We keep getting the same request from lab-equipment dealers. Their customers are small reagent and test-kit makers who still fill tubes by hand pipette, and a production line is far too big for them. I want a benchtop machine that fills a whole rack of small tubes by itself while the operator caps the last one. Expect about 100 machines a year. It should cost us no more than €4,000 to build, with no big tooling bill up front.

The tubes are given: 12.5 mm body, 25.5 mm tall, 9.8 mm opening, about 2 mL to the brim. I need at least 120 in a rack and at least 60 filled per minute. The dose must be settable from 0.2 to 2 mL and repeat within 1%. The liquids are watery buffers and reagents, drawn from the customer's own bottle through 7 mm bore silicone hose. Allow for 0.3 kg of wet tubing hanging on whatever moves. People change liquid between batches, so everything wetted in the pumping part has to come apart with hand tools and be clean again within 15 minutes.

It has to fit on a normal lab bench: at most 750 wide, 500 deep and 500 mm high, and no more than 40 kg so two people can lift it. It plugs into a 230 V socket and should average about 200 W. Spills will happen, so keep them away from the electrics. There's no room for a guard cage and people will have their hands near it. Where moving parts close on something, leave 25 mm for a finger. The stop button must take the power off every motor, and nothing may start again until someone deliberately resets it.

## Design

**What the numbers ask for**

I allow 1 s for a step with settling and 0.5 s for a dose. One filling point then makes 40 tubes a minute, which misses 60. Two points filling together make 80. So there are two needles, one row apart, each with its own pump, because a split line would not share a dose evenly.

The rack holds 12 x 12 tubes, 20 mm apart between columns and 18 mm between rows. The needles step through 72 pairs.

**Move the needles, not the tubes**

A rack that travels under fixed needles needs its own 236 mm, 180 mm of travel and a 160 mm cabinet behind it. That is 576 mm against a limit of 500. A bridge over the rack fits, but puts a rail on each side of the tubes, where liquid drips.

I choose an arm that reaches forward from a slot in the cabinet. The X guides, the arm's motors and the power electronics stay behind the sheet, and two pleated bellows close the slot on either side of the arm. The rack slides in from the front against two pins. A vee in its floor meets one pin and its straight rear edge the other.

There is no powered height axis. The needle tips pass 5.5 mm above the tubes, and height is set by hand in a clamp. Each nozzle has a 1 mm bore. A 0.2 mL dose in 0.5 s peaks at π x 0.2 / 0.5 = 1.26 mL/s, or 1.6 m/s, so it leaves as a jet. This saves a motor and a driver.

**A pump that repeats within 1%**

A peristaltic pump is cheaper, but its dose drifts as the tubing wears. A syringe needs a switched valve and a refill stroke for each channel. I use a valveless piston pump. A 12 mm alumina piston turns and slides in a matched liner with 0.004 mm clearance, and a flat on the piston opens inlet and outlet in turn.

A pin on the piston's tail runs in a cup at 25 mm radius. With the head tilted, each turn gives a stroke of 2 x 25 x sin(tilt). On 113 mm² that is 0.2 mL at 2° and 2.0 mL at 21°. The tilt is set by hand with a threaded sleeve, about 0.1 mL per turn, and locked by four screws. Motorising it would add two axes to the cost.

I estimate 5 bar in line and nozzle at a mean 340 mL/min, still to be tested. The control therefore allows 400 rpm up to 0.85 mL and 170 rpm at 2 mL. The piston force is 0.5 N/mm² x 113 mm² = 57 N. The torque is 57 N x 25 mm x sin 21° = 0.51 N m, against 0.9 N m lasting from a 1.9 N m stepper.

That force also tilts the cup, with 57 N x 25 mm = 1.4 N m from its offset and up to 57 N x sin 21° x 41 mm = 0.8 N m from its sideways part. A double-row 30 x 42 x 10 bearing takes both, and an Oldham coupling passes only torque to the motor.

The liner lies between two O-rings. It slides out once the cap and both fittings are off.

**The arm and its two drives**

The Y beam is 22 x 24 mm aluminium. A needle load of 6 N, taken 283 mm ahead of its support, bends it by 0.03 mm. Two 15 mm rails, 78 mm apart, carry the overhang as a couple.

- **X:** the arm with its tubing weighs about 2.8 kg, so 4 m/s² takes 11 N. A 1.2 N m stepper on a 9.55 mm pulley radius holds 126 N. I rate it at 55 N, which leaves 44 N for bellows, drag chain and seals.
- **Y:** about 0.6 kg moves, which takes 2.4 N. A 0.42 N m stepper on 6.37 mm holds 66 N, and I rate it at 25 N. The belts are good for 100 N in X and 26 N in Y, so a stall can overload either. Less driver current or wider belts must prevent that.

**Processes for 100 machines a year**

The cost aim and the volume rule out moulds and dies.

- **Cabinet and pump brackets:** laser-cut and folded 304 sheet, 1.5 and 3 mm. The cabinet's front, top and two flanges are one blank. The hinge holes are reamed after folding so that they line up.
- **Base, uprights and pump back plate:** laser-cut 6061 plate, drilled in jigs. The pumps screw into the 6 mm back plate, which spreads their load into the skin through 16 screws.
- **Bed, carriages and beam:** milled 6061, with the rail seats of a piece cut in one set-up. Inside corners are round for the cutter.
- **Wetted metal:** 316, turned, with the needles sawn from drawn tube.
- **Rack plates:** laser-cut clear acrylic.

Rails, belts, motors, drivers, controller, touch panel, power supply and the ceramic pairs are bought.

**Power, leads and tubing**

A 24 V, 350 W supply feeds a relay board. The stop button drops the relay that feeds all four drivers and the cabinet's fan, and only the reset button pulls it in again. Air enters through a filter low on the left and leaves by a fan higher up on the right.

The Y motor and Y sensor leads run in a drag chain of 38 mm radius. Saddles keep the long fixed leads off the arm. The two delivery tubes hang free in front, tied together.

**Assembly and service**

Drivers, controller and relay board go on the base first, then the X stage on its dowelled uprights, then the arm and bellows. The cabinet slides on from the front over the arm. Each pump is finished on the bench and screwed on as a unit. Eight screws open the rear cover. With the rack out, the pumps are primed into a beaker.

**Check against the brief**

- **Rack, at least 120 tubes:** met, 144, and still met by the 120 that the finger gaps leave.
- **Rate, at least 60 a minute:** met by calculation at 80 for small doses, to be tested for large ones. A 2 mL dose at 170 rpm takes 0.35 s, inside the 0.5 s allowed, but its jet peaks at π x 2 / 0.35 = 18 mL/s, or 23 m/s in the 1 mm bore. It may splash out of the tube and have to run slower, for which the rate leaves up to 1 s a dose. If it splashes even then, large doses need a wider nozzle.
- **Dose 0.2 to 2 mL:** met by geometry, though thinly at the top, with 2.03 mL at the tilt's end stop. A 2 mL dose fills the tube almost to the brim.
- **Repeatability 1%:** to be tested. Setting 0.2 mL that closely means a fiftieth of a turn on the sleeve, so it takes patience.
- **Size:** met as drawn, but not shown in depth with the finger gaps. It is about 670 mm wide to where the hoses leave, 440 deep with the rack (which overhangs the base by 8) and 450 high. The finger gaps bring the depth to 479. Pushed by hand to its front bumper, the needle carriage stands 21 mm ahead of the rack, which makes 500 and leaves nothing to spare for tolerances or the bumper's give. Carriage and clamp must therefore end further back.
- **Mass, 40 kg:** met on an estimate of 34 kg.
- **0.3 kg of tubing:** met in both drives and the beam, with 11 of 55 N in X and 2.4 of 25 N in Y before friction, and 0.03 mm of bending.
- **230 V, about 200 W average:** to be tested. I reckon 7.5 A for the drives and 1 A for the controls, which is 8.5 A x 24 V = 204 W before the supply's own loss. That loss takes it over, so the drivers are set to halve the current of standing motors.
- **Cleaning in 15 minutes:** to be tested.
- **Bottle and 7 mm hose:** met for the fit, on 8 mm barbs with 9.5 mm crests. The suction from a bottle is to be tested.
- **Spills:** to be tested. Bellows and cabinet shield the electrics, but the window round the arm stays open. Once the carriage stays outside, a plate must close it.
- **Stop and reset:** missed for the supply's own fan, which keeps running; may it run on in its case? The cooling fan hangs on the drives' relay, since on the controls' feed it would run on too. For all motors but the supply's the relay circuit is laid out for it, to be tested on the first machine. If that one relay's contact welds, though, the power stays on, so a second relay must lie in series. The stop is an emergency stop with a 29 mm mushroom head, which a hand finds faster than a flush 16 mm button.
- **25 mm for a finger:** missed. The arm's cover keeps 25 and 32 mm from the slot's ends. Over the last four rows, though, the needle carriage enters the slot. It stands 10 mm from the left end at the first column, 8 mm at the buffer, and passes the bellows frame with 2 mm. The pumps' turning cups are also open at the sides. So is the arm's left side, where the Y belt runs onto its front idler and needs a guard. The front Y bumper stands 25 mm from the Y block at the first row, where 3 mm would do for the travel but trap a finger. The needle carriage ends flush with the block, since an overhang of 9 mm would narrow that gap. The control fills from left to right and moves left only with the carriage out of the slot. That lowers the risk but does not remove it. The rack must drop its last two rows, leaving 120 tubes and the carriage 14 mm inside, and come forward by 14 + 25 = 39 mm, to 479 mm deep, under an arm lengthened by as much. The rear Y bumper, 3 + 2 x 18 = 39 mm off without the last two rows, must then stand 14 mm further in. The Y home sensor must follow the carriage out of the cabinet, and a cover must close each cup's sides. Still to be worked out are the sensor's place on the arm, the delivery tubes' new run, and covers that clear the heads at every tilt.
- **Cost, €4,000:** not costed; the parts and labour still have to be priced. Hand-set tilt and needle height, and parts without tooling, serve it.

One more hazard is open: the pumps have no relief valve. Even at full tilt a blocked line can reach 1,900 / (113 x 25 x sin 21°) = 1.9 N/mm², or 19 bar, before the motor stalls, and more at smaller tilts. The needle unions are rated at 10 bar. Each outlet needs a cleanable relief valve, back to the bottle, that holds the line under 10 bar. It must stay shut at the 5 bar of a dose, and its place and return line are still to be worked out. A leak at 5 bar would falsify the dose, so the 1% test must include the valve.

**What holds up the release**

The model that follows still has the long rack under the short arm, open cups, an open window round the arm, an unguarded Y idler, a single drive relay, belts that a stall can overload and no relief valves. All seven hold up its release, as does the answer about the supply's fan.

design.py (build123d, millimetres) builds the pieces and their assembly, and ends with product, the parts list, where each made piece names the folder of its shop programs. Its other words: bodies: what moves as one, the first standing still; joins: how the copies of a body hold; joints: a tree, each at 0 in the pose drawn; stops: copies that meet at the end of a range; loops: pins that close a linkage; couples: gears, screws, belts and cables; springs: their two ends; cables: drawn only; order: each copy with the way it comes from, and how far; show: about six seconds of the product at work; bends: pressed aside as the other moves; yearly: how many are made in a year; spec: the ratings, loads, sizes and flows of such a product; drives: what moves each axis; tools: tool points with their payload; tolerances: datums, sizes and fits that matter, by piece. Part 1 of 4:

FILE: design.py
"""Benchtop filling machine: two valveless ceramic pumps dose through two needles, which an XY arm steps over a rack of tubes."""

import functools
import math

from build123d import *

# x = 0 is the middle of the machine, y = 0 the cabinet's front, z = 0 the bench.
UP, DOWN = (Align.CENTER, Align.CENTER, Align.MIN), (Align.CENTER, Align.CENTER, Align.MAX)
RIGHT, LEFT, REAR, FRONT, ABOVE, BELOW = (1, 0, 0), (-1, 0, 0), (0, 1, 0), (0, -1, 0), (0, 0, 1), (0, 0, -1)

# ---- Metric threads
PITCH = {3: 0.5, 4: 0.7, 5: 0.8, 6: 1.0}
CLEAR = {3: 3.4, 4: 4.5, 5: 5.5, 6: 6.6}
COUNTERBORE = {3: 6.2, 4: 8, 5: 9.5}
CLINCH_HOLE = 5.4  # for an M4 self-clinching nut
LOOSE_M4 = 5  # for the screws that meet the welded cabinet
LEAD_IN = 0.5  # chamfer at the mouth of a seat
PRESS = 0.02  # a dowel's hole is reamed so much under size
WASHERS = {"M4": (4.3, 9, 0.8), "M5": (5.3, 10, 1)}  # ISO 7089

# ---- Base
WIDTH, DECK, DEPTH = 625, 270, 160
BASE_T, BASE_R, BASE_CHAMFER = 10, 10, 0.8
FOOT_D, FOOT_TIP_D, FOOT_H, FOOT_SEAT = 38, 30, 25, 7.5
DECK_Z = FOOT_H + BASE_T
FEET = [(x, y) for x in (-285, 285) for y in (-243, 133)]

# ---- Cabinet
HEIGHT = 415
SKIN, FLANGE = 1.5, 18
SHELL_DEPTH = DEPTH - SKIN
NUT_LINE = 10.5  # from a wall's outside to the clinch nuts of its flange
SIDE_NUT_X = WIDTH / 2 - NUT_LINE
FRONT_NUTS_X, SIDE_NUTS_Y = (-200, 0, 200), (45, 95)  # in the bottom flanges
TOP_NUTS_X, SIDE_NUTS_Z = (-100, 100), (25, 200, 380)  # in the rear flanges
FLOOR_NUTS = [(x, NUT_LINE) for x in FRONT_NUTS_X] + [(s * SIDE_NUT_X, y) for s in (-1, 1) for y in SIDE_NUTS_Y]
REAR_NUTS = [(x, HEIGHT - NUT_LINE) for x in TOP_NUTS_X] + [(s * SIDE_NUT_X, z) for s in (-1, 1) for z in SIDE_NUTS_Z]
SLOT_X, SLOT_Z, SLOT_W, SLOT_H = -111, 246, 314, 50
PANEL_X, PANEL_Z = -230.5, 377
PANEL_W, PANEL_H, PANEL_T, PANEL_BEVEL = 137, 103, 5, 3
PANEL_CUT, PANEL_DEPTH = (119, 93), 30  # cut-out and body of the DOP-103 panel
PANEL_CLAMP_X, PANEL_CLAMP_Y = 40, 14
BUTTON_HOLE, BUTTON_TRAVEL, BUTTON_JOBS = 16.2, 2.5, ("stop", "reset", "run", "pause", "power", "return")  # standard 16 mm buttons
BUTTONS = [(x, z) for z in (419, 378, 337) for x in (-138.5, -103.5)]
STOP_HEAD_D, STOP_HEAD_Z, STOP_RING = 29, (5.5, 13), (18.4, 40, 0.5)  # the first button is the emergency stop: its mushroom head, and the yellow ring round it
VENT_Y, GUARD_T, GUARD_SEAT = 80, 10, 3
FAN_Z, FAN_S, FAN_T, FAN_PITCH, FAN_BORE, FAN_GUARD_S = 279, 80, 25, 71.5, 76, 82  # standard 80 mm fan
FILTER_Z, FILTER_S, FILTER_PITCH, FILTER_BORE = 97, 98, 82.5, 88  # standard 92 mm guard
INLET_Y, INLET_Z, INLET_CUT, INLET_PITCH = 100, 100, (27.5, 47.5), 40  # IEC 60320 C14
EARTH_Y, EARTH_Z, COVER_EARTH_X, COVER_EARTH_Z, BASE_EARTH_AT = 50, 100, 245, 130, (265, 65)  # side, rear cover and base each have their earth
LUG_EYE_T, TOOTHED_WASHER = 0.8, (4.3, 8, 0.5)

# ---- Rack and tubes
RACK_X, RACK_Y, RACK_W, RACK_L, RACK_R = -153, -160, 288, 236, 6
COLUMNS, ROWS, COLUMN_PITCH, ROW_PITCH = 12, 12, 20, 18
RACK_FLOOR_T, RACK_SHELF_T, POST_D, POST_L, RACK_GAP = 8, 3, 7, 26, 8
RACK_SUNK, POST_THREAD_L = 3.5, 9
POSTS = [(x, y) for x in (-132, 0, 132) for y in (-108, 0, 108)]
RACK_PIN_X, RACK_PIN_D, RACK_PIN_H, RACK_PIN_SINK_R = 100, 12, 5.5, 3.36
# The rack is not lifted: it slides in from the front, until a vee in its floor's rear edge meets one pin and the edge itself the other
RACK_PINS_AT = [(-RACK_PIN_X, RACK_L / 2), (RACK_PIN_X, (RACK_L + RACK_PIN_D) / 2)]
RACK_VEE, RACK_VEE_R = RACK_PIN_D / math.sqrt(2), 3  # its depth and half its mouth; a round root keeps the acrylic from cracking
RACK_PIN_OUTSIDE = [(RACK_PIN_D / 2 - LEAD_IN, RACK_PIN_H), (RACK_PIN_D / 2, RACK_PIN_H - LEAD_IN), (RACK_PIN_D / 2, 0)]
SHELF_Z = DECK_Z + RACK_FLOOR_T + POST_L
RACK_TOP_Z = SHELF_Z + RACK_SHELF_T + RACK_GAP
TUBE_D, TUBE_H, NECK_D, NECK_H = 12.5, 11.5, 11, 14
TUBE_WALL, NECK_BORE, NECK_GRIP = 0.5, 9.8, 8  # it holds 2.1 mL to the brim
PLACES = [((c - (COLUMNS - 1) / 2) * COLUMN_PITCH, (r - (ROWS - 1) / 2) * ROW_PITCH) for c in range(COLUMNS) for r in range(ROWS)]

# ---- Motors, rails and belts, to their catalogue sizes
NEMA23 = dict(side=56.4, pitch=47.14, hole=5.1, deep=5, pilot=38.1, boss=1.6, shaft=8, reach=21, front=5, rear=14, corner=4, relief=4.8)  # NEMA 23 face
NEMA17 = dict(side=42.3, pitch=31, hole=3, deep=4.5, pilot=22, boss=2, shaft=5, reach=24, front=8, rear=9, corner=4.5, relief=0)  # NEMA 17 face
X_MOTOR_L, Y_MOTOR_L, PUMP_MOTOR_L, SHAFT_FLAT = 56, 40, 76, 0.5
RAIL15 = dict(w=15, h=15, waist=11, pitch=60, hole=4.5, head=7.5, sink=5.3, top=28, gap=4.3, block_w=34, block_l=61.4, steel_l=39.4, holes=(26, 26), thread=4, deep=5)
RAIL12 = dict(w=12, h=8, waist=10, pitch=25, hole=3.5, head=6, sink=4.5, top=13, gap=3, block_w=27, block_l=45.4, steel_l=32.4, holes=(20, 20), thread=3, deep=3.5)
HTD3 = dict(pitch=3, w=9, back=0.8, land=0.38, tooth=1.15, root=1.0, tip=0.5, face=10.3, flange_d=23, flange_t=1.2, hub_d=22, hub_l=7.5, idler_w=13, grub=4, grub_z=4.5, grubs=(REAR, RIGHT))
GT2 = dict(pitch=2, w=6, back=0.38, land=0.25, tooth=0.7, root=0.62, tip=0.3, face=7, flange_d=16, flange_t=1, hub_d=16, hub_l=7, idler_w=9, grub=3, grub_z=3.5, grubs=(REAR,))
PULLEY_TEETH, X_BELT_TEETH, Y_BELT_TEETH = 20, 245, 330
X_PULLEY_R, Y_PULLEY_R = (PULLEY_TEETH * belt["pitch"] / (2 * math.pi) for belt in (HTD3, GT2))
X_CENTRES, Y_CENTRES = (X_BELT_TEETH - PULLEY_TEETH) * HTD3["pitch"] / 2, (Y_BELT_TEETH - PULLEY_TEETH) * GT2["pitch"] / 2
IDLER_SPACER, JAW_T, SENSOR_L, SENSOR_GAP = 5, 3.5, 40, 1

# ---- X stage
X_RANGE = (-42, 183)  # the columns lie from -40 to 180; the arm's cover stops 25 short of the slot's left end and 32 short of its right end, which spares a finger
BED_X, BED_Y, BED_Z = -92, 81, 186  # middle of the rails' seat
BED_L, BED_W, BED_T, BED_RIB = 384, 114, 10, 2
BED_SCREWS_Y, BED_SINK_R = (-49, -36, 36, 49), 5.6
X_RAIL_L, X_RAIL_Y = 340, 39
X_MOTOR_X = 67.5
X_MOTOR_SUNK, X_MOTOR_ROOM, X_MOTOR_ROOM_R = 6, 57.5, 5.5  # the motor lies in a pocket, so that its shaft reaches through the belt
X_IDLER_X = X_MOTOR_X - X_CENTRES
X_BELT_Z = BED_Z + BED_RIB + IDLER_SPACER + HTD3["idler_w"] / 2
X_SENSOR_X, X_SENSOR_Y = 5.5, 2  # between the belt's runs; home lies at the right end, where the needle carriage is far from the slot's edges
UPRIGHT_T, UPRIGHT_H, UPRIGHT_FEET_Y = 10, 260, (-30, 30)
DOWEL_D, DOWEL_OUT, DOWEL_HOLE_L, DOWEL_PLAY = 5, 6, 12, (0.03, 0.1)  # one in each upright's foot; their play in the base's hole and slot
UPRIGHTS_X = (BED_X - (BED_L + UPRIGHT_T) / 2, BED_X + (BED_L + UPRIGHT_T) / 2)
BUFFER_D, BUFFER_L, BUFFER_Z, BUFFER_POST_L = 15, 15, 220, 20
CARRIAGE_X, CARRIAGE_L, CARRIAGE_T, CARRIAGE_STEP = -172.5, 109, 10, 2
CARRIAGE_Z, CARRIAGE_GRIP = BED_Z + RAIL15["top"], 5.5  # its underside, and the metal under its screws' heads
X_JAW_L, X_JAW_H, X_JAW_HOLES = 40, 20, (30, 14)
X_LUG_X, X_LUG_T, X_LUG_SCREWS_X = (-32, X_JAW_L / 2), 8, (-26, 7.5)  # its screws flank the beam, so the belt is changed with the arm in place
X_LUG_Y = -X_PULLEY_R - HTD3["back"] - X_LUG_T / 2
X_LUG_H = CARRIAGE_Z - X_BELT_Z + X_JAW_H / 2
X_FLAG_L, X_FLAG_W, X_FLAG_T, X_FLAG_SCREWS_X = 34, 9, 2, (-28, -16)
CHAIN_S, CHAIN_WALL, CHAIN_PITCH, CHAIN_LINKS, CHAIN_R, CHAIN_PIN_D = 15, 1.5, 15, 19, 38, 3  # it bends the motor's lead to 7.6 diameters
CHAIN_X, CHAIN_Z, CHAIN_EAR_T, CHAIN_EAR_Z, CHAIN_SCREWS_X = (-95, -168), 168, 2, 14, (-19, -7)  # the fixed end on the bed, the moving end on the Y motor's riser
CHAIN_TIE_X, CHAIN_TONGUE_W, CHAIN_TONGUE_Y = -28, 10, (-4, -2.5)  # both leads are tied to a tongue of each bracket
CHAIN_Y = BED_Y + BED_W / 2 + CHAIN_EAR_T + CHAIN_S / 2
CHAIN_BEND_X = (CHAIN_LINKS * CHAIN_PITCH - math.pi * CHAIN_R + sum(CHAIN_X)) / 2

# ---- Bellows
FRAME_X, FRAME_W, FRAME_H, FRAME_Y = -192.5, 65, 64, 4
FRAME_T = BED_Y - BED_W / 2 - FRAME_Y
WINDOW_X, WINDOW_W, WINDOW_H, WINDOW_SILL, WINDOW_R = -1, 53, 48.5, 9.5, 3.5  # the corners are round for the cutter
FRAME_SCREWS_X = (-20, 20)
LEFT_FOLDS, RIGHT_FOLDS, FOLD_DEPTH, BELLOWS_H, END_PLATE_T = 17, 23, 12, 92, 1.5
BELLOWS_SPACER_L = 12  # under the left fixed end, so that its bellows closes to 2.1 a fold
END_SCREWS_Z, MOVING_END_Y, FIXED_END_Y = (-18, 18), 16.5, 25.5  # from the bellows' front
LEFT_BELLOWS = (UPRIGHTS_X[0] - UPRIGHT_T / 2 - BELLOWS_SPACER_L, FRAME_X - FRAME_W / 2 - END_PLATE_T)
RIGHT_BELLOWS = (FRAME_X + FRAME_W / 2 + END_PLATE_T, UPRIGHTS_X[1] - UPRIGHT_T / 2 - END_PLATE_T)
GUIDE_W, GUIDE_H, GUIDE_T, GUIDE_OFF, GUIDE_SCREW = 20, 16, 2, 49, 10
GUIDE_L, GUIDE_X = BED_L + 2 * UPRIGHT_T + BELLOWS_SPACER_L, BED_X - BELLOWS_SPACER_L / 2
GUIDE_HOLES_X = [x - GUIDE_X for x in UPRIGHTS_X]

# ---- Y arm: across and upward from the middle of the beam's underside
Y_RANGE = (-61, 147)  # the first row lies at -36; the front bumper stops the block 25 beyond it, which spares a finger
ARM_X, ARM_Z = -181, CARRIAGE_Z + CARRIAGE_T
ARM_TIP, ARM_W, ARM_H, COVER_T, COVER_TOP_W = -250, 35, 44, 1, 32
END_CAP_T, END_CAP_SCREWS_X = 8, (-14.5, 1.5)
COVER_SCREWS_Y, COVER_SCREW_Z = (-201, -56), 19
BEAM_W, BEAM_H, BEAM_END, BEAM_SCREWS_Y = 22, 24, 138, (46, 96)
Y_BLOCK_Y, Y_RAIL_Z = -117, 16
Y_RAIL_L = Y_RANGE[1] - Y_RANGE[0] + RAIL12["block_l"]
Y_RAIL_Y = Y_BLOCK_Y + sum(Y_RANGE) / 2
BUMPER_D, BUMPER_L, BUMPER_SEAT = 12, 12, 7
BUMPERS_Y = [Y_RAIL_Y + s * (Y_RAIL_L + BUMPER_D) / 2 for s in (-1, 1)]
Y_IDLER_Y = -222
Y_MOTOR_Y = Y_IDLER_Y + Y_CENTRES
Y_BELT_Z = BEAM_H + IDLER_SPACER + GT2["idler_w"] / 2
RISER_L, RISER_H, RISER_SCREWS_Y = 28, 23.5, (117, 131)
MOTOR_PLATE_W, MOTOR_PLATE_T, MOTOR_PLATE_Y = 60, 5, (33, 140)
Y_SENSOR_X, Y_SENSOR_Y = -22, 42  # between the carriage's upstand and the belt lug's web, clear of both however the plate lies in its slots

# ---- Needle carriage: from the middle of the Y block's face
SLIDE_X = ARM_X - BEAM_W / 2 - RAIL12["top"]
SLIDE_L, SLIDE_T, SEAT_T, SLIDE_Z, SLIDE_TAPER = RAIL12["block_l"], 13, 7, (-14.5, 16), 10  # flush with the block, to keep the finger's gap at the bumper
UPSTAND_Z, UPSTAND_R = 26, 7.5  # it stands beside the belt's lug; its root is round for the cutter
NEEDLE_X, NEEDLES_Y = RACK_X + PLACES[2 * ROWS][0], [RACK_Y + PLACES[row][1] for row in (2, 3)]
NEEDLE_D, NEEDLE_L, NEEDLE_TIP_Z, UNION_D, UNION_L, UNION_HEX_L, LINE_D = 5, 196, 103, 8, 21, 7, 4
NEEDLE_WALL, LINE_BORE, NEEDLE_THREAD_L, UNION_SOCKET = 1, 2.5, 7.5, 6  # the needle's M5 end seats in its union
NOZZLE_BORE, NOZZLE_TIP_D, NOZZLE_TIP_L, NOZZLE_CONE_L, NOZZLE_L = 1, 1.7, 2.5, 1, 7  # the smallest dose leaves it as a jet, and breaks off clean
NOZZLE_SPIGOT_D, NOZZLE_SPIGOT_L, NOZZLE_THROAT_D, NOZZLE_THROAT_Z = 2.9, 2, 2, 4.5  # the spigot centres it in the needle for welding
NOZZLE_FRONT = [(NOZZLE_TIP_D / 2, 0), (NOZZLE_TIP_D / 2, NOZZLE_TIP_L), (NEEDLE_D / 2, NOZZLE_TIP_L + NOZZLE_CONE_L)]
NOZZLE_REAR = [(NOZZLE_SPIGOT_D / 2, NOZZLE_L + NOZZLE_SPIGOT_L), (NOZZLE_SPIGOT_D / 2, NOZZLE_L), (NEEDLE_D / 2, NOZZLE_L)]
NEEDLE_Z = NEEDLE_TIP_Z + NOZZLE_L
UNION_Z = NEEDLE_Z + NEEDLE_L - UNION_SOCKET
CLAMP_L, CLAMP_H, CLAMP_T, CLAMP_Z, CLAMP_GAP, CLAMP_SCREWS_Y = 48, 23, 8, 2.5, 3, (-18, 18)
CLAMP_Y = sum(NEEDLES_Y) / 2 - Y_BLOCK_Y
PAD_X = NEEDLE_X + CLAMP_GAP / 2 - SLIDE_X
VEE = NEEDLE_D / math.sqrt(2) - CLAMP_GAP / 2  # depth of the grooves that grip a needle
CLAMP_TOP_Z = ARM_Z + Y_RAIL_Z + CLAMP_Z + CLAMP_H / 2
NEEDLE_RANGE = (SHELF_Z + RACK_SHELF_T + TUBE_WALL - NEEDLE_TIP_Z, CLAMP_TOP_Z - NEEDLE_TIP_Z)
Y_LUG_L, Y_LUG_T, Y_LUG_WEB, Y_JAW_H, Y_JAW_HOLES, Y_LUG_SCREWS_Y = 30, 5, 6.5, 17, (20, 11), (-4.5, 4.5)
Y_LUG_REACH = ARM_X - Y_PULLEY_R - GT2["back"] - SLIDE_X
Y_FLAG_W, Y_FLAG_T = 16, 1

# ---- Pump plate
PUMP_X, PLATE_Z, PUMPS_Z = 216.5, 247, (349.5, 216.5)
PLATE_W, PLATE_H, PLATE_R, PLATE_SEAM = 159, 364, 10, 0.3
BACK_PLATE = (184, 390, 6)
PLATE_SCREWS = [(x, s * 187) for x in (-76, 0, 76) for s in (-1, 1)] + [(s * 84.5, k * 81.5) for s in (-1, 1) for k in range(-2, 3)]
MOTOR_WINDOW = (76, 62)

# ---- Pump drive: z along the motor's axis, from the cabinet's front
TILTS, TILT_MAX = (18, 20), 21  # a turn doses 0.2 mL at 2 degrees and 2 mL at 21
BRACKET_T, BRACKET_W, BRACKET_H, EAR_L, EAR_R = 3, 84, 93, 75, 6
WEB_W, WEB_H, WEB_SCREWS = 112, 80, (91, 67)
HINGE_Z, HINGE_D, LOCK_R = 52, 6, 30
HINGE_SHOULDER_L, HINGE_HEAD_D, HINGE_HEAD_H, HINGE_PLAY = 6.5, 10, 1.5, 0.04  # a shoulder screw through ear and leg
CUP_BEARING = (30, 42, 10)  # 3806: it takes the piston's thrust and moment off the motor, and seats the cup
BEARING_Z, BEARING_PRESS, BEARING_BOND = (6, 6 + CUP_BEARING[2]), 0.01, 0.04  # pressed on the cup, and bonded in the ring against its lip
SPACER_S, SPACER_L, SPACER_BORE, SPACER_HOLE = 55, 35, NEMA23["pilot"] + 0.1, 4.8  # it sets the motor back, and holds the coupling
SPACER_SPIGOT_D, SPACER_SPIGOT_Z = CUP_BEARING[1] - 0.03, BEARING_Z[0] - 0.5  # it passes the bracket's web, and centres the ring
COUPLING_D, COUPLING_HUB_L, COUPLING_DISC_L, COUPLING_GAP, COUPLING_TENON = 25, 9, 10, 0.5, (6, 4)  # an Oldham coupling passes torque alone, so the cup and the motor each run on their own bearings
COUPLING_Z = BEARING_Z[0] - COUPLING_HUB_L - COUPLING_GAP - COUPLING_DISC_L / 2  # its middle
STUB_D, STUB_PLAY, STUB_Z = 10, 0.02, BEARING_Z[0] - COUPLING_HUB_L + 0.5  # the cup's shaft, with a flat
RING_D, RING_FRONT_Z = 78, 25
RING_LIP_D, RING_RECESS_D, RING_FLOOR_Z, RING_THREAD_L = 39, 73, 21, 10
CUP_D, CUP_FRONT_Z = 58, 63
CUP_SHOULDER_D, CUP_FLANGE_D, CUP_BORE, CUP_FLOOR_Z = 33, 72, 42, 28  # the flange runs flush in the ring, and hides the index
INDEX_X, INDEX_PITCH, INDEX_L, MAGNET_D, MAGNET_T, MAGNET_PLAY = 33, 0.5, 25, 4, 2, 0.1
THROW, SWIVEL_D, SWIVEL_W, SWIVEL_BALL, SWIVEL_BALL_W = 25, 16, 5, 13, 9
DRIVE_PIN_D, DRIVE_PIN_L, DRIVE_PIN_REACH = 5, 35, 28  # hardened and ground
JOURNAL_D, JOURNAL_L = DRIVE_PIN_D - 0.03, 18  # it slides on food-grade grease in the swivel's ball, whose bore is 5 0/-0.008, with 0.022 to 0.038 of play
HUB_D, RING_SEAT_D, CUP_FLANGE_Z = CUP_BEARING[0] + BEARING_PRESS, CUP_BEARING[1] + BEARING_BOND, RING_FLOOR_Z + SENSOR_GAP
RING_OUTSIDE = [(RING_D / 2 - 1, RING_FRONT_Z), (RING_D / 2, RING_FRONT_Z - 1), (RING_D / 2, BRACKET_T)]
RING_RECESS = [(RING_RECESS_D / 2 + 0.3, RING_FRONT_Z), (RING_RECESS_D / 2, RING_FRONT_Z - 0.3), (RING_RECESS_D / 2, RING_FLOOR_Z)]
RING_SEAT = [(RING_SEAT_D / 2 + LEAD_IN, BRACKET_T), (RING_SEAT_D / 2, BRACKET_T + LEAD_IN), (RING_SEAT_D / 2, BEARING_Z[1]), (RING_LIP_D / 2, BEARING_Z[1]), (RING_LIP_D / 2, RING_FLOOR_Z)]
CUP_FRONT = [(CUP_D / 2 - 1, CUP_FRONT_Z), (CUP_D / 2, CUP_FRONT_Z - 1), (CUP_D / 2, RING_FRONT_Z), (CUP_FLANGE_D / 2 - 0.3, RING_FRONT_Z), (CUP_FLANGE_D / 2, RING_FRONT_Z - 0.3)]
CUP_STUB = [((STUB_D - STUB_PLAY) / 2 - LEAD_IN, STUB_Z), ((STUB_D - STUB_PLAY) / 2, STUB_Z + LEAD_IN), ((STUB_D - STUB_PLAY) / 2, BEARING_Z[0])]
CUP_REAR = [(HUB_D / 2 - LEAD_IN, BEARING_Z[0]), (HUB_D / 2, BEARING_Z[0] + LEAD_IN), (HUB_D / 2, BEARING_Z[1]), (CUP_SHOULDER_D / 2, BEARING_Z[1]), (CUP_SHOULDER_D / 2, CUP_FLANGE_Z), (CUP_FLANGE_D / 2, CUP_FLANGE_Z)]
CUP_INSIDE = [(CUP_BORE / 2 + 0.5, CUP_FRONT_Z), (CUP_BORE / 2, CUP_FRONT_Z - 0.5), (CUP_BORE / 2, CUP_FLOOR_Z)]
SWIVEL_SEAT_D, SWIVEL_SUNK = SWIVEL_D - 0.04, CUP_D / 2 - THROW - SWIVEL_W / 2
SPACER_SPIGOT = [(SPACER_SPIGOT_D / 2 - LEAD_IN, SPACER_SPIGOT_Z), (SPACER_SPIGOT_D / 2, SPACER_SPIGOT_Z - LEAD_IN), (SPACER_SPIGOT_D / 2, 0)]

# ---- Pump head: z along the piston, from the hinge
FACE_Z, LEG_TAIL = 38, 9
YOKE_PLAY = 0.25  # a side, between the two folded brackets; the lock screws draw it up
YOKE_H = BRACKET_H - 2 * (BRACKET_T + YOKE_PLAY)
LOCK_PLATE_W, LOCK_PLATE_T = 12, 5  # the nut of hinge and lock screws, inside each leg
SPRING_WASHER = (4.1, 7.6, 0.9)  # DIN 127 M4; 28.6 are left between the two pumps' lock screws, and their 3 mm key needs 23
HEAD_D, HEAD_END, HEAD_FLANGE_D, HEAD_FLANGE_T, HEAD_PCD, END_CAP_H = 46, 113, 70, 5, 61, 4
SPIGOT_D, SPIGOT_Z = 32, 30
PIN_NOTCH_W, PIN_NOTCH_R = 7, DRIVE_PIN_REACH + 2  # the drive pin passes the front bracket when the head comes off for cleaning
PISTON_D, PISTON_Z, PISTON_FLAT, PISTON_FLAT_L = 12, (4, 100), 4, 25  # both ports are shut for 5 degrees at each dead centre
LINER_D, LINER_Z, LINER_PORT_D, LINER_FLAT_R, LINER_FLAT_L = 24, (50, 104), 3.5, 11, 12  # it slides out for cleaning
KEY_D, KEYWAY_L, KEYWAY_PLAY = 3, 7.5, 0.04  # pins clock the liner in its housing and the piston in its sleeve, together within 0.7 degrees
LINER_KEY_Z, LINER_KEY_R, PISTON_KEY_Z, PISTON_KEY_R = 54, 10.8, 9, 3  # where their tips stand
SEAL_D, SEAL_Z, GLAND_THREAD, CAP_THREAD, FINE = 20, (41, 46), 24, 27, 1
PORT_Z, PORT_SEAT, PORT_SEAT_W, PORT_THREAD = 87, 21.5, 19, 12
PORT_O_RING, PORT_RECESS, PORT_GAP = (4, 2), 1.1, 0.5  # a fitting's hexagon seats on the housing; only the O-ring in its nose meets the liner
SPANNER_R, SPANNER_D, SPANNER_DEPTH, CAP_TURNS = 14.5, 3, 2, (153, 73)
SLEEVE_D, SLEEVE_Z, SLEEVE_BORE = 18, (-6, 14), PISTON_D + 0.05
HEAD_FRONT = [(HEAD_D / 2 - 0.3, HEAD_END), (HEAD_D / 2, HEAD_END - 0.3), (HEAD_D / 2, FACE_Z + HEAD_FLANGE_T), (HEAD_FLANGE_D / 2 - 0.8, FACE_Z + HEAD_FLANGE_T), (HEAD_FLANGE_D / 2, FACE_Z + HEAD_FLANGE_T - 0.8)]
HEAD_REAR = [(SPIGOT_D / 2 - 0.5, SPIGOT_Z), (SPIGOT_D / 2, SPIGOT_Z + 0.5), (SPIGOT_D / 2, FACE_Z), (HEAD_FLANGE_D / 2, FACE_Z), HEAD_FRONT[-1]]
CAP_THREAD_END, GLAND_THREAD_END = LINER_Z[1] - 1, SEAL_Z[0] - 3
HEAD_FRONT_BORE = [(CAP_THREAD / 2, HEAD_END), (CAP_THREAD / 2, CAP_THREAD_END), ((CAP_THREAD - FINE) / 2, CAP_THREAD_END), ((CAP_THREAD - FINE) / 2, CAP_THREAD_END - 2),
                   (LINER_D / 2 + LEAD_IN, CAP_THREAD_END - 2), (LINER_D / 2, CAP_THREAD_END - 3), (LINER_D / 2, LINER_Z[0])]
HEAD_REAR_BORE = [(GLAND_THREAD / 2, SPIGOT_Z), (GLAND_THREAD / 2, GLAND_THREAD_END), ((GLAND_THREAD - FINE) / 2, GLAND_THREAD_END), ((GLAND_THREAD - FINE) / 2, SEAL_Z[0] - 1),
                  (SEAL_D / 2 + 0.4, SEAL_Z[0] - 1), (SEAL_D / 2, SEAL_Z[0]), (SEAL_D / 2, SEAL_Z[1])]
HEAD_NECK_D = 14
RELIEF_W, RELIEF_DEPTH = 2, 0.75  # thread reliefs at shoulders
O_RING, O_RING_ROOM, CAP_GAP, CHAMBER_D, CHAMBER_END = (15, 2.5), 1.45, 0.5, 13, 2.5
O_RING_SEAT_D, LINER_SEAL_Z = O_RING[0] + 2 * O_RING[1], LINER_Z[0] - 2.1  # the cap's ring is squeezed more than this one, and keeps the liner on its floor
PLUG_L = HEAD_END - LINER_Z[1] - CAP_GAP
SEAL_BAND = 0.05  # plus or minus, on each size that sets a seal: steel stays 0.35 or more off the liner, and the O-rings are squeezed 12 to 28%
GLAND_D, GLAND_H, GLAND_BORE, GLAND_THREAD_L, GLAND_SPANNER_R = 30, 4, 12.5, 7, 10.5
FITTING_HEX, FITTING_HEX_H = 16, 5
FITTING_L, FITTING_NOSE_L, PORT_RECESS_D = PORT_SEAT - LINER_FLAT_R - PORT_GAP, 2, PORT_O_RING[0] + 2 * PORT_O_RING[1]
OUTLET_D, OUTLET_L, TUBE_NUT_D, TUBE_NUT_L, TUBE_NUT_GRIP = 8, 23.5, 10.5, 9, 5
OUTLET_NOSE = 10  # the bore narrows to the tube's over this length
BARB_D, BARB_CREST, BARB_L, BARB_PITCH, BARB_BORE = 8, 9.5, 35.5, 7, 5
HOSE_D, HOSE_BORE, HOSE_SEAT, HOSE_BENDS = 13, 7, 13, ((60, 50), (200, 13))  # radius and angle of each hose's droop

# ---- Tilt adjuster
ANCHOR_X, ANCHOR_Z = -51, 12
ANCHOR_ROOM = 9.8  # for the lock nut behind the bracket
EYE_X, EYE_Z, EYE_D, EYE_W, EYE_BOLT_L, EYE_PIN_D = -48.5, 31, 12, 6, 50, 5
LUG_X, LUG_H, LUG_T, LUG_R, LUG_SCREWS = (-54.5, -35.5), 18, 5, 5, [(-38.7, -6), (-38.7, 6)]
KNUCKLE_X, KNUCKLE_Z = (LUG_X[0], -BRACKET_W / 2 - 0.3), EYE_Z - EYE_D / 2
ADJUSTER_Z, ADJUSTER_HEX, ADJUSTER_HEX_L, ADJUSTER_D = (10, 56), 10, 10, 9.5
ADJUSTER_NUT_L, ADJUSTER_BORE, ADJUSTER_STUD_L = 14, 5.1, 10

# ---- Electrics
TRAY_L, TRAY_H, TRAY_T, TRAY_FOOT, TRAY_Y = 376, 137, 4, 30, 24
TRAY_FEET = [(x, 21) for x in (-135, 0, 135)]
DRIVERS_X, DRIVER_Z, DRIVER_PITCH, DRIVER_SIZE = (-250, -205, -160, -115), 104, 112, (34, 102, 75.5)
PLC_X, PLC_Z, PLC_SIZE, DIN_L, DIN_SCREWS_X = -53, 104, (70, 90, 60), 78, (-25, 25)
BOARD_X, BOARD_Z, BOARD_W, BOARD_H, BOARD_T, BOARD_HOLES, STANDOFF_L = 42, 100, 100, 110, 1.6, (90, 100), 8
PLUGS = {"supply": (-33, -47), **{f"driver {k + 1}": (33 - 14 * k, -47) for k in range(4)}, "PLC": (25, 1.5), "panel": (-7, 1.5), "fan": (-18, 1.5),
         **{name: (29 - 12 * k, 17.5) for k, name in enumerate(("X home", "Y home", "index 1", "index 2"))}, "buttons": (-28, 17.5),
         **{f"step {k + 1}": (9 + 11 * k, 29.5) for k in range(4)}, "pulses": (28, 48.5)}
SUPPLY_Z, SUPPLY_SIZE, SUPPLY_HOLES, SUPPLY_POLE = 177.5, (215, 115, 30), (150, 50), 9.5
SADDLE_ROOM, SADDLE_WALL = (17, 12), 1.2  # saddles keep the cables off the moving arm
FLOOR_RUN_Y, FLOOR_SADDLES_X, ROOF_RUN_Y, ROOF_SADDLES_X = 147.5, (-70, 50, 170), 110, (-60, 30, 120)


# ---- Features that many pieces share
def facing(point, way, x=None):
    """A place whose z points the given way."""
    return Location(Plane(origin=point, z_dir=way, x_dir=x or (REAR if abs(way[0]) == 1 else RIGHT)))


def corners(w, h):
    return [(x * w / 2, y * h / 2) for x in (-1, 1) for y in (-1, 1)]


def rail_holes(rail, length):
    count = int((length - 12) // rail["pitch"]) + 1
    return [(k - (count - 1) / 2) * rail["pitch"] for k in range(count)]


def block(x, y, z, mode=Mode.ADD):
    """A box between two limits on each axis."""
    with Locations((sum(x) / 2, sum(y) / 2, sum(z) / 2)):
        Box(abs(x[1] - x[0]), abs(y[1] - y[0]), abs(z[1] - z[0]), mode=mode)


def span(length, middle=0):
    return middle - length / 2, middle + length / 2


def drill(d, depth, places, way=ABOVE):
    """Holes sunk into the face that looks the given way."""
    with Locations(*[facing(p, way) for p in places]):
        Cylinder(d / 2, depth, align=DOWN, mode=Mode.SUBTRACT)


def tap(d, depth, places, way=ABOVE):
    """Blind threads, drilled three pitches deeper."""
    drill(d, depth, places, way)
    drill(d - PITCH[d], depth + 3 * PITCH[d], places, way)


def counterbore(d, sunk, depth, places, way=ABOVE):
    drill(CLEAR[d], depth, places, way)
    drill(COUNTERBORE[d], sunk, places, way)


def lead_in(d, place, way=ABOVE, depth=LEAD_IN):
    """A chamfer at the mouth of a hole of that diameter."""
    with Locations(facing(place, way)):
        Cone(d / 2, d / 2 + depth, depth, align=DOWN, mode=Mode.SUBTRACT)


def half_section(points):
    """The section of a round piece, from (radius, z) points."""
    with BuildSketch(Plane.XZ) as section:
        Polygon(*[p for k, p in enumerate(points) if p != points[k - 1]], align=None)
    return section.sketch


def folded_section(plane, path, t):
    """Sheet of thickness t to the left of a path that turns left by right angles; the inside radius is t."""
    ways = [(Vector(b) - Vector(a)).normalized() for a, b in zip(path, path[1:])]
    lefts = [Vector(-w.Y, w.X) * t for w in ways]
    inner = [Vector(p) + shift for p, shift in zip(path, [lefts[0], *(a + b for a, b in zip(lefts, lefts[1:])), lefts[-1]])]
    with BuildSketch(plane) as section:
        Polygon(*path, *[(p.X, p.Y) for p in inner[::-1]], align=None)
        for points, radius in ((path[1:-1], 2 * t), (inner[1:-1], t)):
            fillet([section.vertices().sort_by_distance(Vector(p))[0] for p in points], radius)
    return section.sketch


def relieved_thread(d, shoulder, tip):
    """Profile of a male thread, from its chamfered tip to the relief at its shoulder."""
    way, r = math.copysign(1, tip - shoulder), d / 2
    return [(r - RELIEF_DEPTH, tip), (r, tip - way * RELIEF_DEPTH), (r, shoulder + way * RELIEF_W), (r - RELIEF_DEPTH, shoulder + way * RELIEF_W), (r - RELIEF_DEPTH, shoulder)]


# ---- Base and cabinet
def base_blank():
    with BuildPart() as blank:
        block(span(WIDTH), (-DECK, DEPTH), (-BASE_T, 0))
        fillet(blank.edges().filter_by(Axis.Z).group_by(Axis.Y)[0], BASE_R)
        fillet(blank.edges().filter_by(Axis.Z).group_by(Axis.Y)[-1], 2)
    return blank.part


def make_base_plate():
    with BuildPart() as plate:
        add(base_blank())
        chamfer(plate.faces().filter_by(Plane.XY).edges(), BASE_CHAMFER)
        tap(4, 6, [(x, y, -BASE_T) for x, y in FEET], BELOW)
        tap(4, 6, [BASE_EARTH_AT])
        drill(LOOSE_M4, BASE_T, FLOOR_NUTS)
        drill(4, BASE_T, [(BED_X + x, TRAY_Y + y) for x, y in TRAY_FEET])
        drill(3, BASE_T, [(RACK_X + x, RACK_Y + y) for x, y in RACK_PINS_AT])
        drill(CLEAR[6], BASE_T, [(x, BED_Y + y) for x in UPRIGHTS_X for y in UPRIGHT_FEET_Y])
        drill(DOWEL_D + DOWEL_PLAY[0], BASE_T, [(UPRIGHTS_X[0], BED_Y)])
        with BuildSketch():
            with Locations((UPRIGHTS_X[1], BED_Y)):
                SlotCenterToCenter(2, DOWEL_D + DOWEL_PLAY[1])
        extrude(amount=-BASE_T, mode=Mode.SUBTRACT)
    return plate.part


def make_cabinet_front():
    """Bottom flange, front, top and rear flange in one blank; z from the deck."""
    with BuildPart() as front:
        path = [(SHELL_DEPTH, HEIGHT - FLANGE), (SHELL_DEPTH, HEIGHT), (0, HEIGHT), (0, 0), (FLANGE, 0)]
        extrude(folded_section(Plane.YZ, path, SKIN), amount=WIDTH / 2, both=True)
        with BuildSketch(Plane(origin=(0, 0, -DECK_Z), x_dir=RIGHT, z_dir=FRONT)):
            with Locations((SLOT_X, SLOT_Z)):
                RectangleRounded(SLOT_W, SLOT_H, 1)
            with Locations((PANEL_X, PANEL_Z)):
                RectangleRounded(*PANEL_CUT, 1)
            with Locations(*BUTTONS):
                Circle(BUTTON_HOLE / 2)
            with Locations((PUMP_X, PLATE_Z)):
                RectangleRounded(PLATE_W, PLATE_H, PLATE_R)
                with Locations(*PLATE_SCREWS):
                    Circle(CLEAR[5] / 2)
        extrude(amount=-SKIN, mode=Mode.SUBTRACT)
        drill(CLINCH_HOLE, SKIN, [(x, NUT_LINE, SKIN) for x in FRONT_NUTS_X])
        drill(CLINCH_HOLE, SKIN, [(x, SHELL_DEPTH, HEIGHT - NUT_LINE) for x in TOP_NUTS_X], REAR)
    return front.part


def cabinet_side(vent_z, bore, pitch):
    """A left side: its outside lies at x = 0, and its edges inside the front's folds."""
    web_back, top, foot = SHELL_DEPTH - 2 * SKIN, HEIGHT - SKIN, 2 * SKIN
    flange_y, flange_z = (FLANGE + 0.5, web_back - 2), (foot + 2, HEIGHT - FLANGE - 0.5)
    with BuildPart() as side:
        with BuildSketch(Plane.YZ) as web:
            Polygon((SKIN, SKIN), (FLANGE - 1, SKIN), (FLANGE - 1, foot + 1), (flange_y[0], foot + 1), (flange_y[0], foot), (flange_y[1], foot), (flange_y[1], flange_z[0]), (web_back, flange_z[0]),
                    (web_back, flange_z[1]), (web_back - 1, flange_z[1]), (web_back - 1, flange_z[1] + SKIN), (SHELL_DEPTH - SKIN, flange_z[1] + SKIN), (SHELL_DEPTH - SKIN, top), (SKIN, top), align=None)
            fillet([web.vertices().sort_by_distance(p)[0] for p in ((SKIN, SKIN, 0), (SKIN, top, 0), (SHELL_DEPTH - SKIN, top, 0))], SKIN)
            with Locations((VENT_Y, vent_z - DECK_Z)):
                Circle(bore / 2, mode=Mode.SUBTRACT)
                with GridLocations(pitch, pitch, 2, 2):
                    Circle(CLEAR[4] / 2, mode=Mode.SUBTRACT)
        extrude(amount=SKIN)
        extrude(folded_section(Plane.XZ.offset(-flange_y[0]), [(0, foot + 1), (0, 0), (FLANGE, 0)], SKIN), amount=flange_y[1] - flange_y[0], dir=REAR)
        extrude(folded_section(Plane.XY.offset(flange_z[0]), [(FLANGE, SHELL_DEPTH), (0, SHELL_DEPTH), (0, web_back - 1)], SKIN), amount=flange_z[1] - flange_z[0], dir=ABOVE)
        drill(CLINCH_HOLE, SKIN, [(NUT_LINE, y, SKIN) for y in SIDE_NUTS_Y])
        drill(CLINCH_HOLE, SKIN, [(NUT_LINE, SHELL_DEPTH, z) for z in SIDE_NUTS_Z], REAR)
    return side.part


def make_left_side():
    return cabinet_side(FILTER_Z, FILTER_BORE, FILTER_PITCH)


def make_right_side():
    with BuildPart() as side:
        add(mirror(cabinet_side(FAN_Z, FAN_BORE, FAN_PITCH), Plane.YZ, mode=Mode.PRIVATE))
        with BuildSketch(Plane.YZ):  # mains inlet and earth stud
            with Locations((INLET_Y, INLET_Z - DECK_Z)):
                RectangleRounded(*INLET_CUT, 1)
                with GridLocations(INLET_PITCH, 1, 2, 1):
                    Circle(CLEAR[3] / 2)
            with Locations((EARTH_Y, EARTH_Z - DECK_Z)):
                Circle(2)
        extrude(amount=-SKIN, mode=Mode.SUBTRACT)
    return side.part


def make_rear_cover():
    with BuildPart() as cover:
        with BuildSketch():
            with Locations((0, HEIGHT / 2)):
                RectangleRounded(WIDTH - 2, HEIGHT - 2, 3)
            with Locations(*REAR_NUTS):
                Circle(LOOSE_M4 / 2, mode=Mode.SUBTRACT)
            with Locations((COVER_EARTH_X, COVER_EARTH_Z - DECK_Z)):
                Circle(2, mode=Mode.SUBTRACT)
        extrude(amount=SKIN)
    return cover.part


def pump_openings():
    """What both plates behind the pumps lack: room for the motors and for the adjusters' nuts."""
    with BuildSketch() as openings:
        with Locations(*[(0, z - PLATE_Z) for z in PUMPS_Z]):
            RectangleRounded(*MOTOR_WINDOW, 4)
            with Locations((ANCHOR_X, 0)):
                Circle(ANCHOR_ROOM / 2)
    return openings.sketch


WEB_HOLES = [(x, y + z - PLATE_Z) for z in PUMPS_Z for x, y in corners(*WEB_SCREWS)]


def make_pump_plate():
    with BuildPart() as plate:
        with BuildSketch():
            RectangleRounded(PLATE_W - 2 * PLATE_SEAM, PLATE_H - 2 * PLATE_SEAM, PLATE_R - PLATE_SEAM)
        extrude(amount=-SKIN)
        extrude(pump_openings(), amount=-SKIN, mode=Mode.SUBTRACT)
        drill(CLEAR[5], SKIN, WEB_HOLES)
    return plate.part


def make_back_plate():
    w, h, t = BACK_PLATE
    with BuildPart() as plate:
        with BuildSketch():
            RectangleRounded(w, h, 5)
        extrude(amount=-t)
        extrude(pump_openings(), amount=-t, mode=Mode.SUBTRACT)
        drill(5, t, PLATE_SCREWS + WEB_HOLES)
    return plate.part


# ---- Rack
def rack_plate(t, place_d=0):
    with BuildPart() as plate:
        with BuildSketch():
            RectangleRounded(RACK_W, RACK_L, RACK_R)
            with Locations(*POSTS):
                Circle(CLEAR[3] / 2, mode=Mode.SUBTRACT)
            if place_d:
                with GridLocations(COLUMN_PITCH, ROW_PITCH, COLUMNS, ROWS):
                    Circle(place_d / 2, mode=Mode.SUBTRACT)
        extrude(amount=t)
    return plate.part


def rack_floor_blank():
    with BuildPart() as blank:
        add(rack_plate(RACK_FLOOR_T))
        with BuildSketch() as vee:
            with Locations(RACK_PINS_AT[0]):
                Polygon((-RACK_VEE, 0), (0, -RACK_VEE), (RACK_VEE, 0), align=None)
            fillet(vee.vertices().sort_by(Axis.Y)[0], RACK_VEE_R)
        extrude(amount=RACK_FLOOR_T, mode=Mode.SUBTRACT)
    return blank.part


def make_rack_floor():
    with BuildPart() as floor:
        add(rack_floor_blank())
        drill(COUNTERBORE[3], RACK_SUNK, POSTS, BELOW)
    return floor.part


def make_rack_pin():
    with BuildPart() as pin:
        revolve(half_section([(0, RACK_PIN_H), *RACK_PIN_OUTSIDE, (0, 0)]))
        with Locations((0, 0, RACK_PIN_H)):
            CounterSinkHole(CLEAR[3] / 2, RACK_PIN_SINK_R, counter_sink_angle=90)
    return pin.part


def make_rack_shelf():
    return rack_plate(RACK_SHELF_T)


def make_rack_top():
    return rack_plate(RACK_SHELF_T, TUBE_D + 0.5)


def make_rack_post():
    with BuildPart() as post:
        Cylinder(POST_D / 2, POST_L, align=UP)
        tap(3, POST_THREAD_L, [(0, 0, POST_L)])
        tap(3, POST_THREAD_L, [(0, 0, 0)], BELOW)
    return post.part


# ---- X stage
def make_bed():
    motor = X_MOTOR_X - BED_X
    through = BED_T + BED_RIB
    shoulder = X_RAIL_Y - RAIL15["w"] / 2
    with BuildPart() as bed:
        Box(BED_L, BED_W, BED_T, align=DOWN)
        block(span(BED_L), (-shoulder, shoulder - 1), (0, BED_RIB))  # the front rail lies against this rib
        drill(4, BED_T, [(x, s * X_RAIL_Y) for x in rail_holes(RAIL15, X_RAIL_L) for s in (-1, 1)])
        with BuildSketch(Plane.XY.offset(-BED_T)):
            with Locations((motor, 0)):
                RectangleRounded(X_MOTOR_ROOM, X_MOTOR_ROOM, X_MOTOR_ROOM_R)
        extrude(amount=X_MOTOR_SUNK, mode=Mode.SUBTRACT)
        drill(NEMA23["pilot"] + 0.1, through, [(motor, 0, BED_RIB)])
        drill(4, through, [(motor + x, y, BED_RIB) for x, y in corners(NEMA23["pitch"], NEMA23["pitch"])])
        drill(8, through, [(X_SENSOR_X - BED_X, X_SENSOR_Y, BED_RIB)])
        with BuildSketch(Plane.XY.offset(BED_RIB)):  # the idler slides here to tension the belt
            with Locations((X_IDLER_X - BED_X + 1.5, 0)):
                SlotCenterToCenter(7, CLEAR[5])
        extrude(amount=-through, mode=Mode.SUBTRACT)
        for way in (LEFT, RIGHT):
            tap(5, 12, [(way[0] * BED_L / 2, y, -BED_T / 2) for y in BED_SCREWS_Y], way)
        tap(3, 7, [(CHAIN_X[0] + x - BED_X, BED_W / 2, CHAIN_Z + CHAIN_EAR_Z - BED_Z) for x in CHAIN_SCREWS_X], REAR)
    return bed.part


def upright(outside):
    """z from the deck; the bed's screws are countersunk on the outside."""
    face = UPRIGHT_T / 2
    with BuildPart() as plate:
        Box(UPRIGHT_T, BED_W, UPRIGHT_H, align=UP)
        fillet(plate.edges().filter_by(Axis.X).group_by(Axis.Z)[-1], 3)
        with Locations(*[facing((outside[0] * face, y, BED_Z - BED_T / 2 - DECK_Z), outside) for y in BED_SCREWS_Y]):
            CounterSinkHole(CLEAR[5] / 2, BED_SINK_R, counter_sink_angle=90)
        drill(4, UPRIGHT_T, [(face, 0, BUFFER_Z - DECK_Z)], RIGHT)
        drill(3, UPRIGHT_T, [(face, FRAME_Y + FIXED_END_Y - BED_Y, SLOT_Z + z - DECK_Z) for z in END_SCREWS_Z], RIGHT)
        tap(3, 8, [(0, -BED_W / 2, SLOT_Z + s * (GUIDE_OFF - GUIDE_SCREW) - DECK_Z) for s in (-1, 1)], FRONT)
        tap(6, 13, [(0, y, 0) for y in UPRIGHT_FEET_Y], BELOW)
        drill(DOWEL_D - PRESS, DOWEL_HOLE_L, [(0, 0, 0)], BELOW)
    return plate.part


def make_left_upright():
    with BuildPart() as plate:
        add(upright(LEFT))
        with BuildSketch(Plane.YZ):  # the cooling air passes here
            with Locations((0, 75)):
                RectangleRounded(BED_W - 40, 100, 10)
        extrude(amount=UPRIGHT_T / 2, both=True, mode=Mode.SUBTRACT)
    return plate.part


def make_right_upright():
    with BuildPart() as plate:
        add(upright(RIGHT))
        drill(CLEAR[4], UPRIGHT_T, [(UPRIGHT_T / 2, y, SUPPLY_Z + z - DECK_Z) for z, y in corners(*SUPPLY_HOLES)], RIGHT)
    return plate.part


BLOCK_HOLES = [(x, y + s * X_RAIL_Y) for s in (-1, 1) for x, y in corners(*RAIL15["holes"])]


def make_x_carriage():
    top = CARRIAGE_T + CARRIAGE_STEP
    with BuildPart() as carriage:
        Box(CARRIAGE_L, BED_W, CARRIAGE_T, align=UP)
        block((ARM_X + BEAM_W / 2 - CARRIAGE_X, CARRIAGE_L / 2), span(BED_W), (CARRIAGE_T, top))  # squares the beam
        counterbore(4, top - CARRIAGE_GRIP, top, [(x, y, top) for x, y in BLOCK_HOLES + [(x, X_LUG_Y) for x in X_LUG_SCREWS_X]])
        drill(5, CARRIAGE_T, [(ARM_X - CARRIAGE_X, y - BED_Y, CARRIAGE_T) for y in BEAM_SCREWS_Y])
        drill(3, CARRIAGE_T, [(x, X_SENSOR_Y, CARRIAGE_T) for x in X_FLAG_SCREWS_X])
        tap(3, 10, [(FRAME_X + x - CARRIAGE_X, -BED_W / 2, CARRIAGE_T / 2) for x in FRAME_SCREWS_X], FRONT)
    return carriage.part


def make_x_belt_lug():
    with BuildPart() as lug:
        block(X_LUG_X, span(X_LUG_T), (-X_LUG_H, 0))
        drill(3, X_LUG_T, [(x, X_LUG_T / 2, X_BELT_Z - CARRIAGE_Z + z) for x, z in corners(*X_JAW_HOLES)], REAR)
        tap(4, 8, [(x, 0) for x in X_LUG_SCREWS_X])
    return lug.part

def make_x_home_flag():
    with BuildPart() as flag:
        with BuildSketch():
            with Locations((-X_FLAG_L / 2, 0)):
                RectangleRounded(X_FLAG_L, X_FLAG_W, 1)
        extrude(amount=-X_FLAG_T)
        drill(CLEAR[3], X_FLAG_T, [(x, 0) for x in X_FLAG_SCREWS_X])
    return flag.part


def make_bellows_frame():
    with BuildPart() as frame:
        with BuildSketch(Plane.XZ):
            Rectangle(FRAME_W, FRAME_H, align=(Align.CENTER, Align.MIN))
            with Locations((WINDOW_X, WINDOW_SILL + WINDOW_H / 2)):
                RectangleRounded(WINDOW_W, WINDOW_H, WINDOW_R, mode=Mode.SUBTRACT)
        extrude(amount=-FRAME_T)
        counterbore(3, 3.5, FRAME_T, [(x, 0, CARRIAGE_T / 2) for x in FRAME_SCREWS_X], FRONT)
        for way in (LEFT, RIGHT):
            drill(3, FRAME_W / 4, [(way[0] * FRAME_W / 2, MOVING_END_Y, SLOT_Z - CARRIAGE_Z + z) for z in END_SCREWS_Z], way)
    return frame.part


def make_bellows_guide():  # stock angle
    with BuildPart() as guide:
        with BuildSketch(Plane.YZ):
            Polygon((0, 0), (GUIDE_W, 0), (GUIDE_W, GUIDE_T), (GUIDE_T, GUIDE_T), (GUIDE_T, GUIDE_H), (0, GUIDE_H), align=None)
        extrude(amount=GUIDE_L / 2, both=True)
        drill(CLEAR[3], GUIDE_T, [(s * x, 0, GUIDE_SCREW) for x in GUIDE_HOLES_X for s in (-1, 1)], FRONT)  # the lower guide lies end for end
    return guide.part


# ---- Y arm
def make_beam():
    with BuildPart() as beam:
        block(span(BEAM_W), (ARM_TIP + END_CAP_T, BEAM_END), (0, BEAM_H))
        counterbore(5, 6, BEAM_H, [(0, y, BEAM_H) for y in BEAM_SCREWS_Y])
        tap(5, 13, [(0, y, BEAM_H) for y in (Y_IDLER_Y, *RISER_SCREWS_Y)])
        tap(3, 8, [(-BEAM_W / 2, Y_RAIL_Y + y, Y_RAIL_Z) for y in rail_holes(RAIL12, Y_RAIL_L)], LEFT)
        tap(5, 11, [(-BEAM_W / 2, y, Y_RAIL_Z) for y in BUMPERS_Y], LEFT)
        tap(4, 8, [(BEAM_W / 2, y, COVER_SCREW_Z) for y in COVER_SCREWS_Y], RIGHT)
    return beam.part


def make_arm_cover():
    side = BEAM_W / 2 + COVER_T
    with BuildPart() as cover:
        extrude(folded_section(Plane.XZ.offset(-ARM_TIP), [(side, 0), (side, ARM_H), (side - COVER_TOP_W, ARM_H)], COVER_T), amount=-ARM_TIP, dir=REAR)
        drill(CLEAR[4], COVER_T, [(side, y, COVER_SCREW_Z) for y in COVER_SCREWS_Y], RIGHT)
        drill(CLEAR[3], COVER_T, [(x, ARM_TIP + END_CAP_T / 2, ARM_H) for x in END_CAP_SCREWS_X])
    return cover.part


def make_arm_end_cap():
    with BuildPart() as cap:
        block((BEAM_W / 2 + COVER_T - ARM_W, BEAM_W / 2), (0, END_CAP_T), (0, ARM_H - COVER_T))
        fillet(cap.edges().filter_by(Axis.Y), COVER_T + 0.5)
        tap(3, 7, [(x, END_CAP_T / 2, ARM_H - COVER_T) for x in END_CAP_SCREWS_X])
    return cap.part


RISER_Y = sum(RISER_SCREWS_Y) / 2


def make_motor_riser():
    with BuildPart() as riser:
        Box(BEAM_W, RISER_L, RISER_H, align=UP)
        drill(CLEAR[5], RISER_H, [(0, y - RISER_Y, RISER_H) for y in RISER_SCREWS_Y])
        tap(3, 7, [(CHAIN_X[1] + x - ARM_X, RISER_L / 2, CHAIN_Z + 2 * CHAIN_R + CHAIN_EAR_Z - ARM_Z - BEAM_H) for x in CHAIN_SCREWS_X], REAR)
    return riser.part


def make_y_motor_plate():
    with BuildPart() as plate:
        with BuildSketch():
            with Locations((0, sum(MOTOR_PLATE_Y) / 2 - Y_MOTOR_Y)):
                RectangleRounded(MOTOR_PLATE_W, MOTOR_PLATE_Y[1] - MOTOR_PLATE_Y[0], 3)
            Circle(NEMA17["pilot"] / 2 + 0.15, mode=Mode.SUBTRACT)
            with Locations(*[(0, y - Y_MOTOR_Y) for y in RISER_SCREWS_Y]):  # the plate slides to tension the belt
                SlotCenterToCenter(3, CLEAR[5], rotation=90, mode=Mode.SUBTRACT)
        extrude(amount=MOTOR_PLATE_T)
        drill(CLEAR[3], MOTOR_PLATE_T, corners(NEMA17["pitch"], NEMA17["pitch"]), BELOW)
        drill(8, MOTOR_PLATE_T, [(Y_SENSOR_X, Y_SENSOR_Y - Y_MOTOR_Y)], BELOW)
    return plate.part


def needle_grooves(face, way, middle):
    """Two vees sunk into the face at that x, which looks the given way along x."""
    with BuildSketch() as vees:
        for y in (middle - ROW_PITCH / 2, middle + ROW_PITCH / 2):
            with Locations((face, y)):
                Polygon((0, -VEE), (-way * VEE, 0), (0, VEE), align=None)
    return vees.sketch


def make_needle_carriage():
    (low, high), (tip, root) = span(CLAMP_H, CLAMP_Z), span(CLAMP_L, CLAMP_Y)
    front, back = span(SLIDE_L)
    neck = front - SLIDE_TAPER
    with BuildPart() as carriage:
        with BuildSketch(Plane.YZ) as outline:
            Polygon((tip, low), (neck, low), (front, SLIDE_Z[0]), (back, SLIDE_Z[0]), (back, UPSTAND_Z), (front, UPSTAND_Z), (front, high), (tip, high), align=None)
            fillet(outline.vertices().sort_by_distance((neck, low, 0))[0], 10)
            fillet(outline.vertices().sort_by_distance((front, high, 0))[0], UPSTAND_R)
        extrude(amount=PAD_X)
        block((-SEAT_T, 0), (tip, front), (SLIDE_Z[0], UPSTAND_Z), Mode.SUBTRACT)
        block((-SEAT_T, 0), (tip, back), (SLIDE_Z[1], UPSTAND_Z), Mode.SUBTRACT)
        block((PAD_X, -SLIDE_T), (root, back), (SLIDE_Z[0], UPSTAND_Z), Mode.SUBTRACT)
        extrude(needle_grooves(PAD_X, -1, CLAMP_Y), amount=CLAMP_H, both=True, mode=Mode.SUBTRACT)
        counterbore(3, 4, SLIDE_T, [(-SLIDE_T, y, z) for y, z in corners(*RAIL12["holes"])], LEFT)
        drill(4, -PAD_X, [(PAD_X, CLAMP_Y + y, CLAMP_Z) for y in CLAMP_SCREWS_Y], LEFT)
        tap(3, 7, [(-SEAT_T / 2, y, SLIDE_Z[1]) for y in Y_LUG_SCREWS_Y])
    return carriage.part


def make_needle_clamp():
    with BuildPart() as clamp:
        block((-CLAMP_T, 0), span(CLAMP_L), span(CLAMP_H))
        extrude(needle_grooves(0, 1, 0), amount=CLAMP_H, both=True, mode=Mode.SUBTRACT)
        drill(CLEAR[4], CLAMP_T, [(0, y, 0) for y in CLAMP_SCREWS_Y], RIGHT)
    return clamp.part


Y_LUG_BELT_Z = Y_BELT_Z - Y_RAIL_Z - SLIDE_Z[1]
Y_LUG_HOLES = [(-SEAT_T / 2, y) for y in Y_LUG_SCREWS_Y]


def make_y_belt_lug():
    with BuildPart() as lug:
        block((-SEAT_T, Y_LUG_REACH), span(Y_LUG_L), (0, Y_LUG_T))
        block((Y_LUG_REACH - Y_LUG_WEB, Y_LUG_REACH), span(Y_LUG_L), span(Y_JAW_H, Y_LUG_BELT_Z))
        drill(3, Y_LUG_WEB, [(Y_LUG_REACH, y, Y_LUG_BELT_Z + z) for y, z in corners(*Y_JAW_HOLES)], RIGHT)
        drill(CLEAR[3], Y_LUG_T, Y_LUG_HOLES, BELOW)
    return lug.part


def make_y_home_flag():
    with BuildPart() as flag:
        with BuildSketch():
            with Locations((Y_FLAG_W / 2 - SEAT_T, 0)):
                RectangleRounded(Y_FLAG_W, Y_LUG_L, 1)
        extrude(amount=Y_FLAG_T)
        drill(CLEAR[3], Y_FLAG_T, Y_LUG_HOLES, BELOW)
    return flag.part


def make_needle():
    with BuildPart() as needle:
        Cylinder(NEEDLE_D / 2, NEEDLE_L, align=UP)
        chamfer(needle.edges().group_by(Axis.Z)[-1], LEAD_IN)
        Hole(NEEDLE_D / 2 - NEEDLE_WALL)
    return needle.part


def make_nozzle():
    end = NOZZLE_L + NOZZLE_SPIGOT_L
    with BuildPart() as nozzle:
        revolve(half_section([(NOZZLE_BORE / 2, 0), *NOZZLE_FRONT, *NOZZLE_REAR[::-1], (NOZZLE_BORE / 2, end)]))
        drill(NOZZLE_THROAT_D, end - NOZZLE_THROAT_Z, [(0, 0, end)])
    return nozzle.part
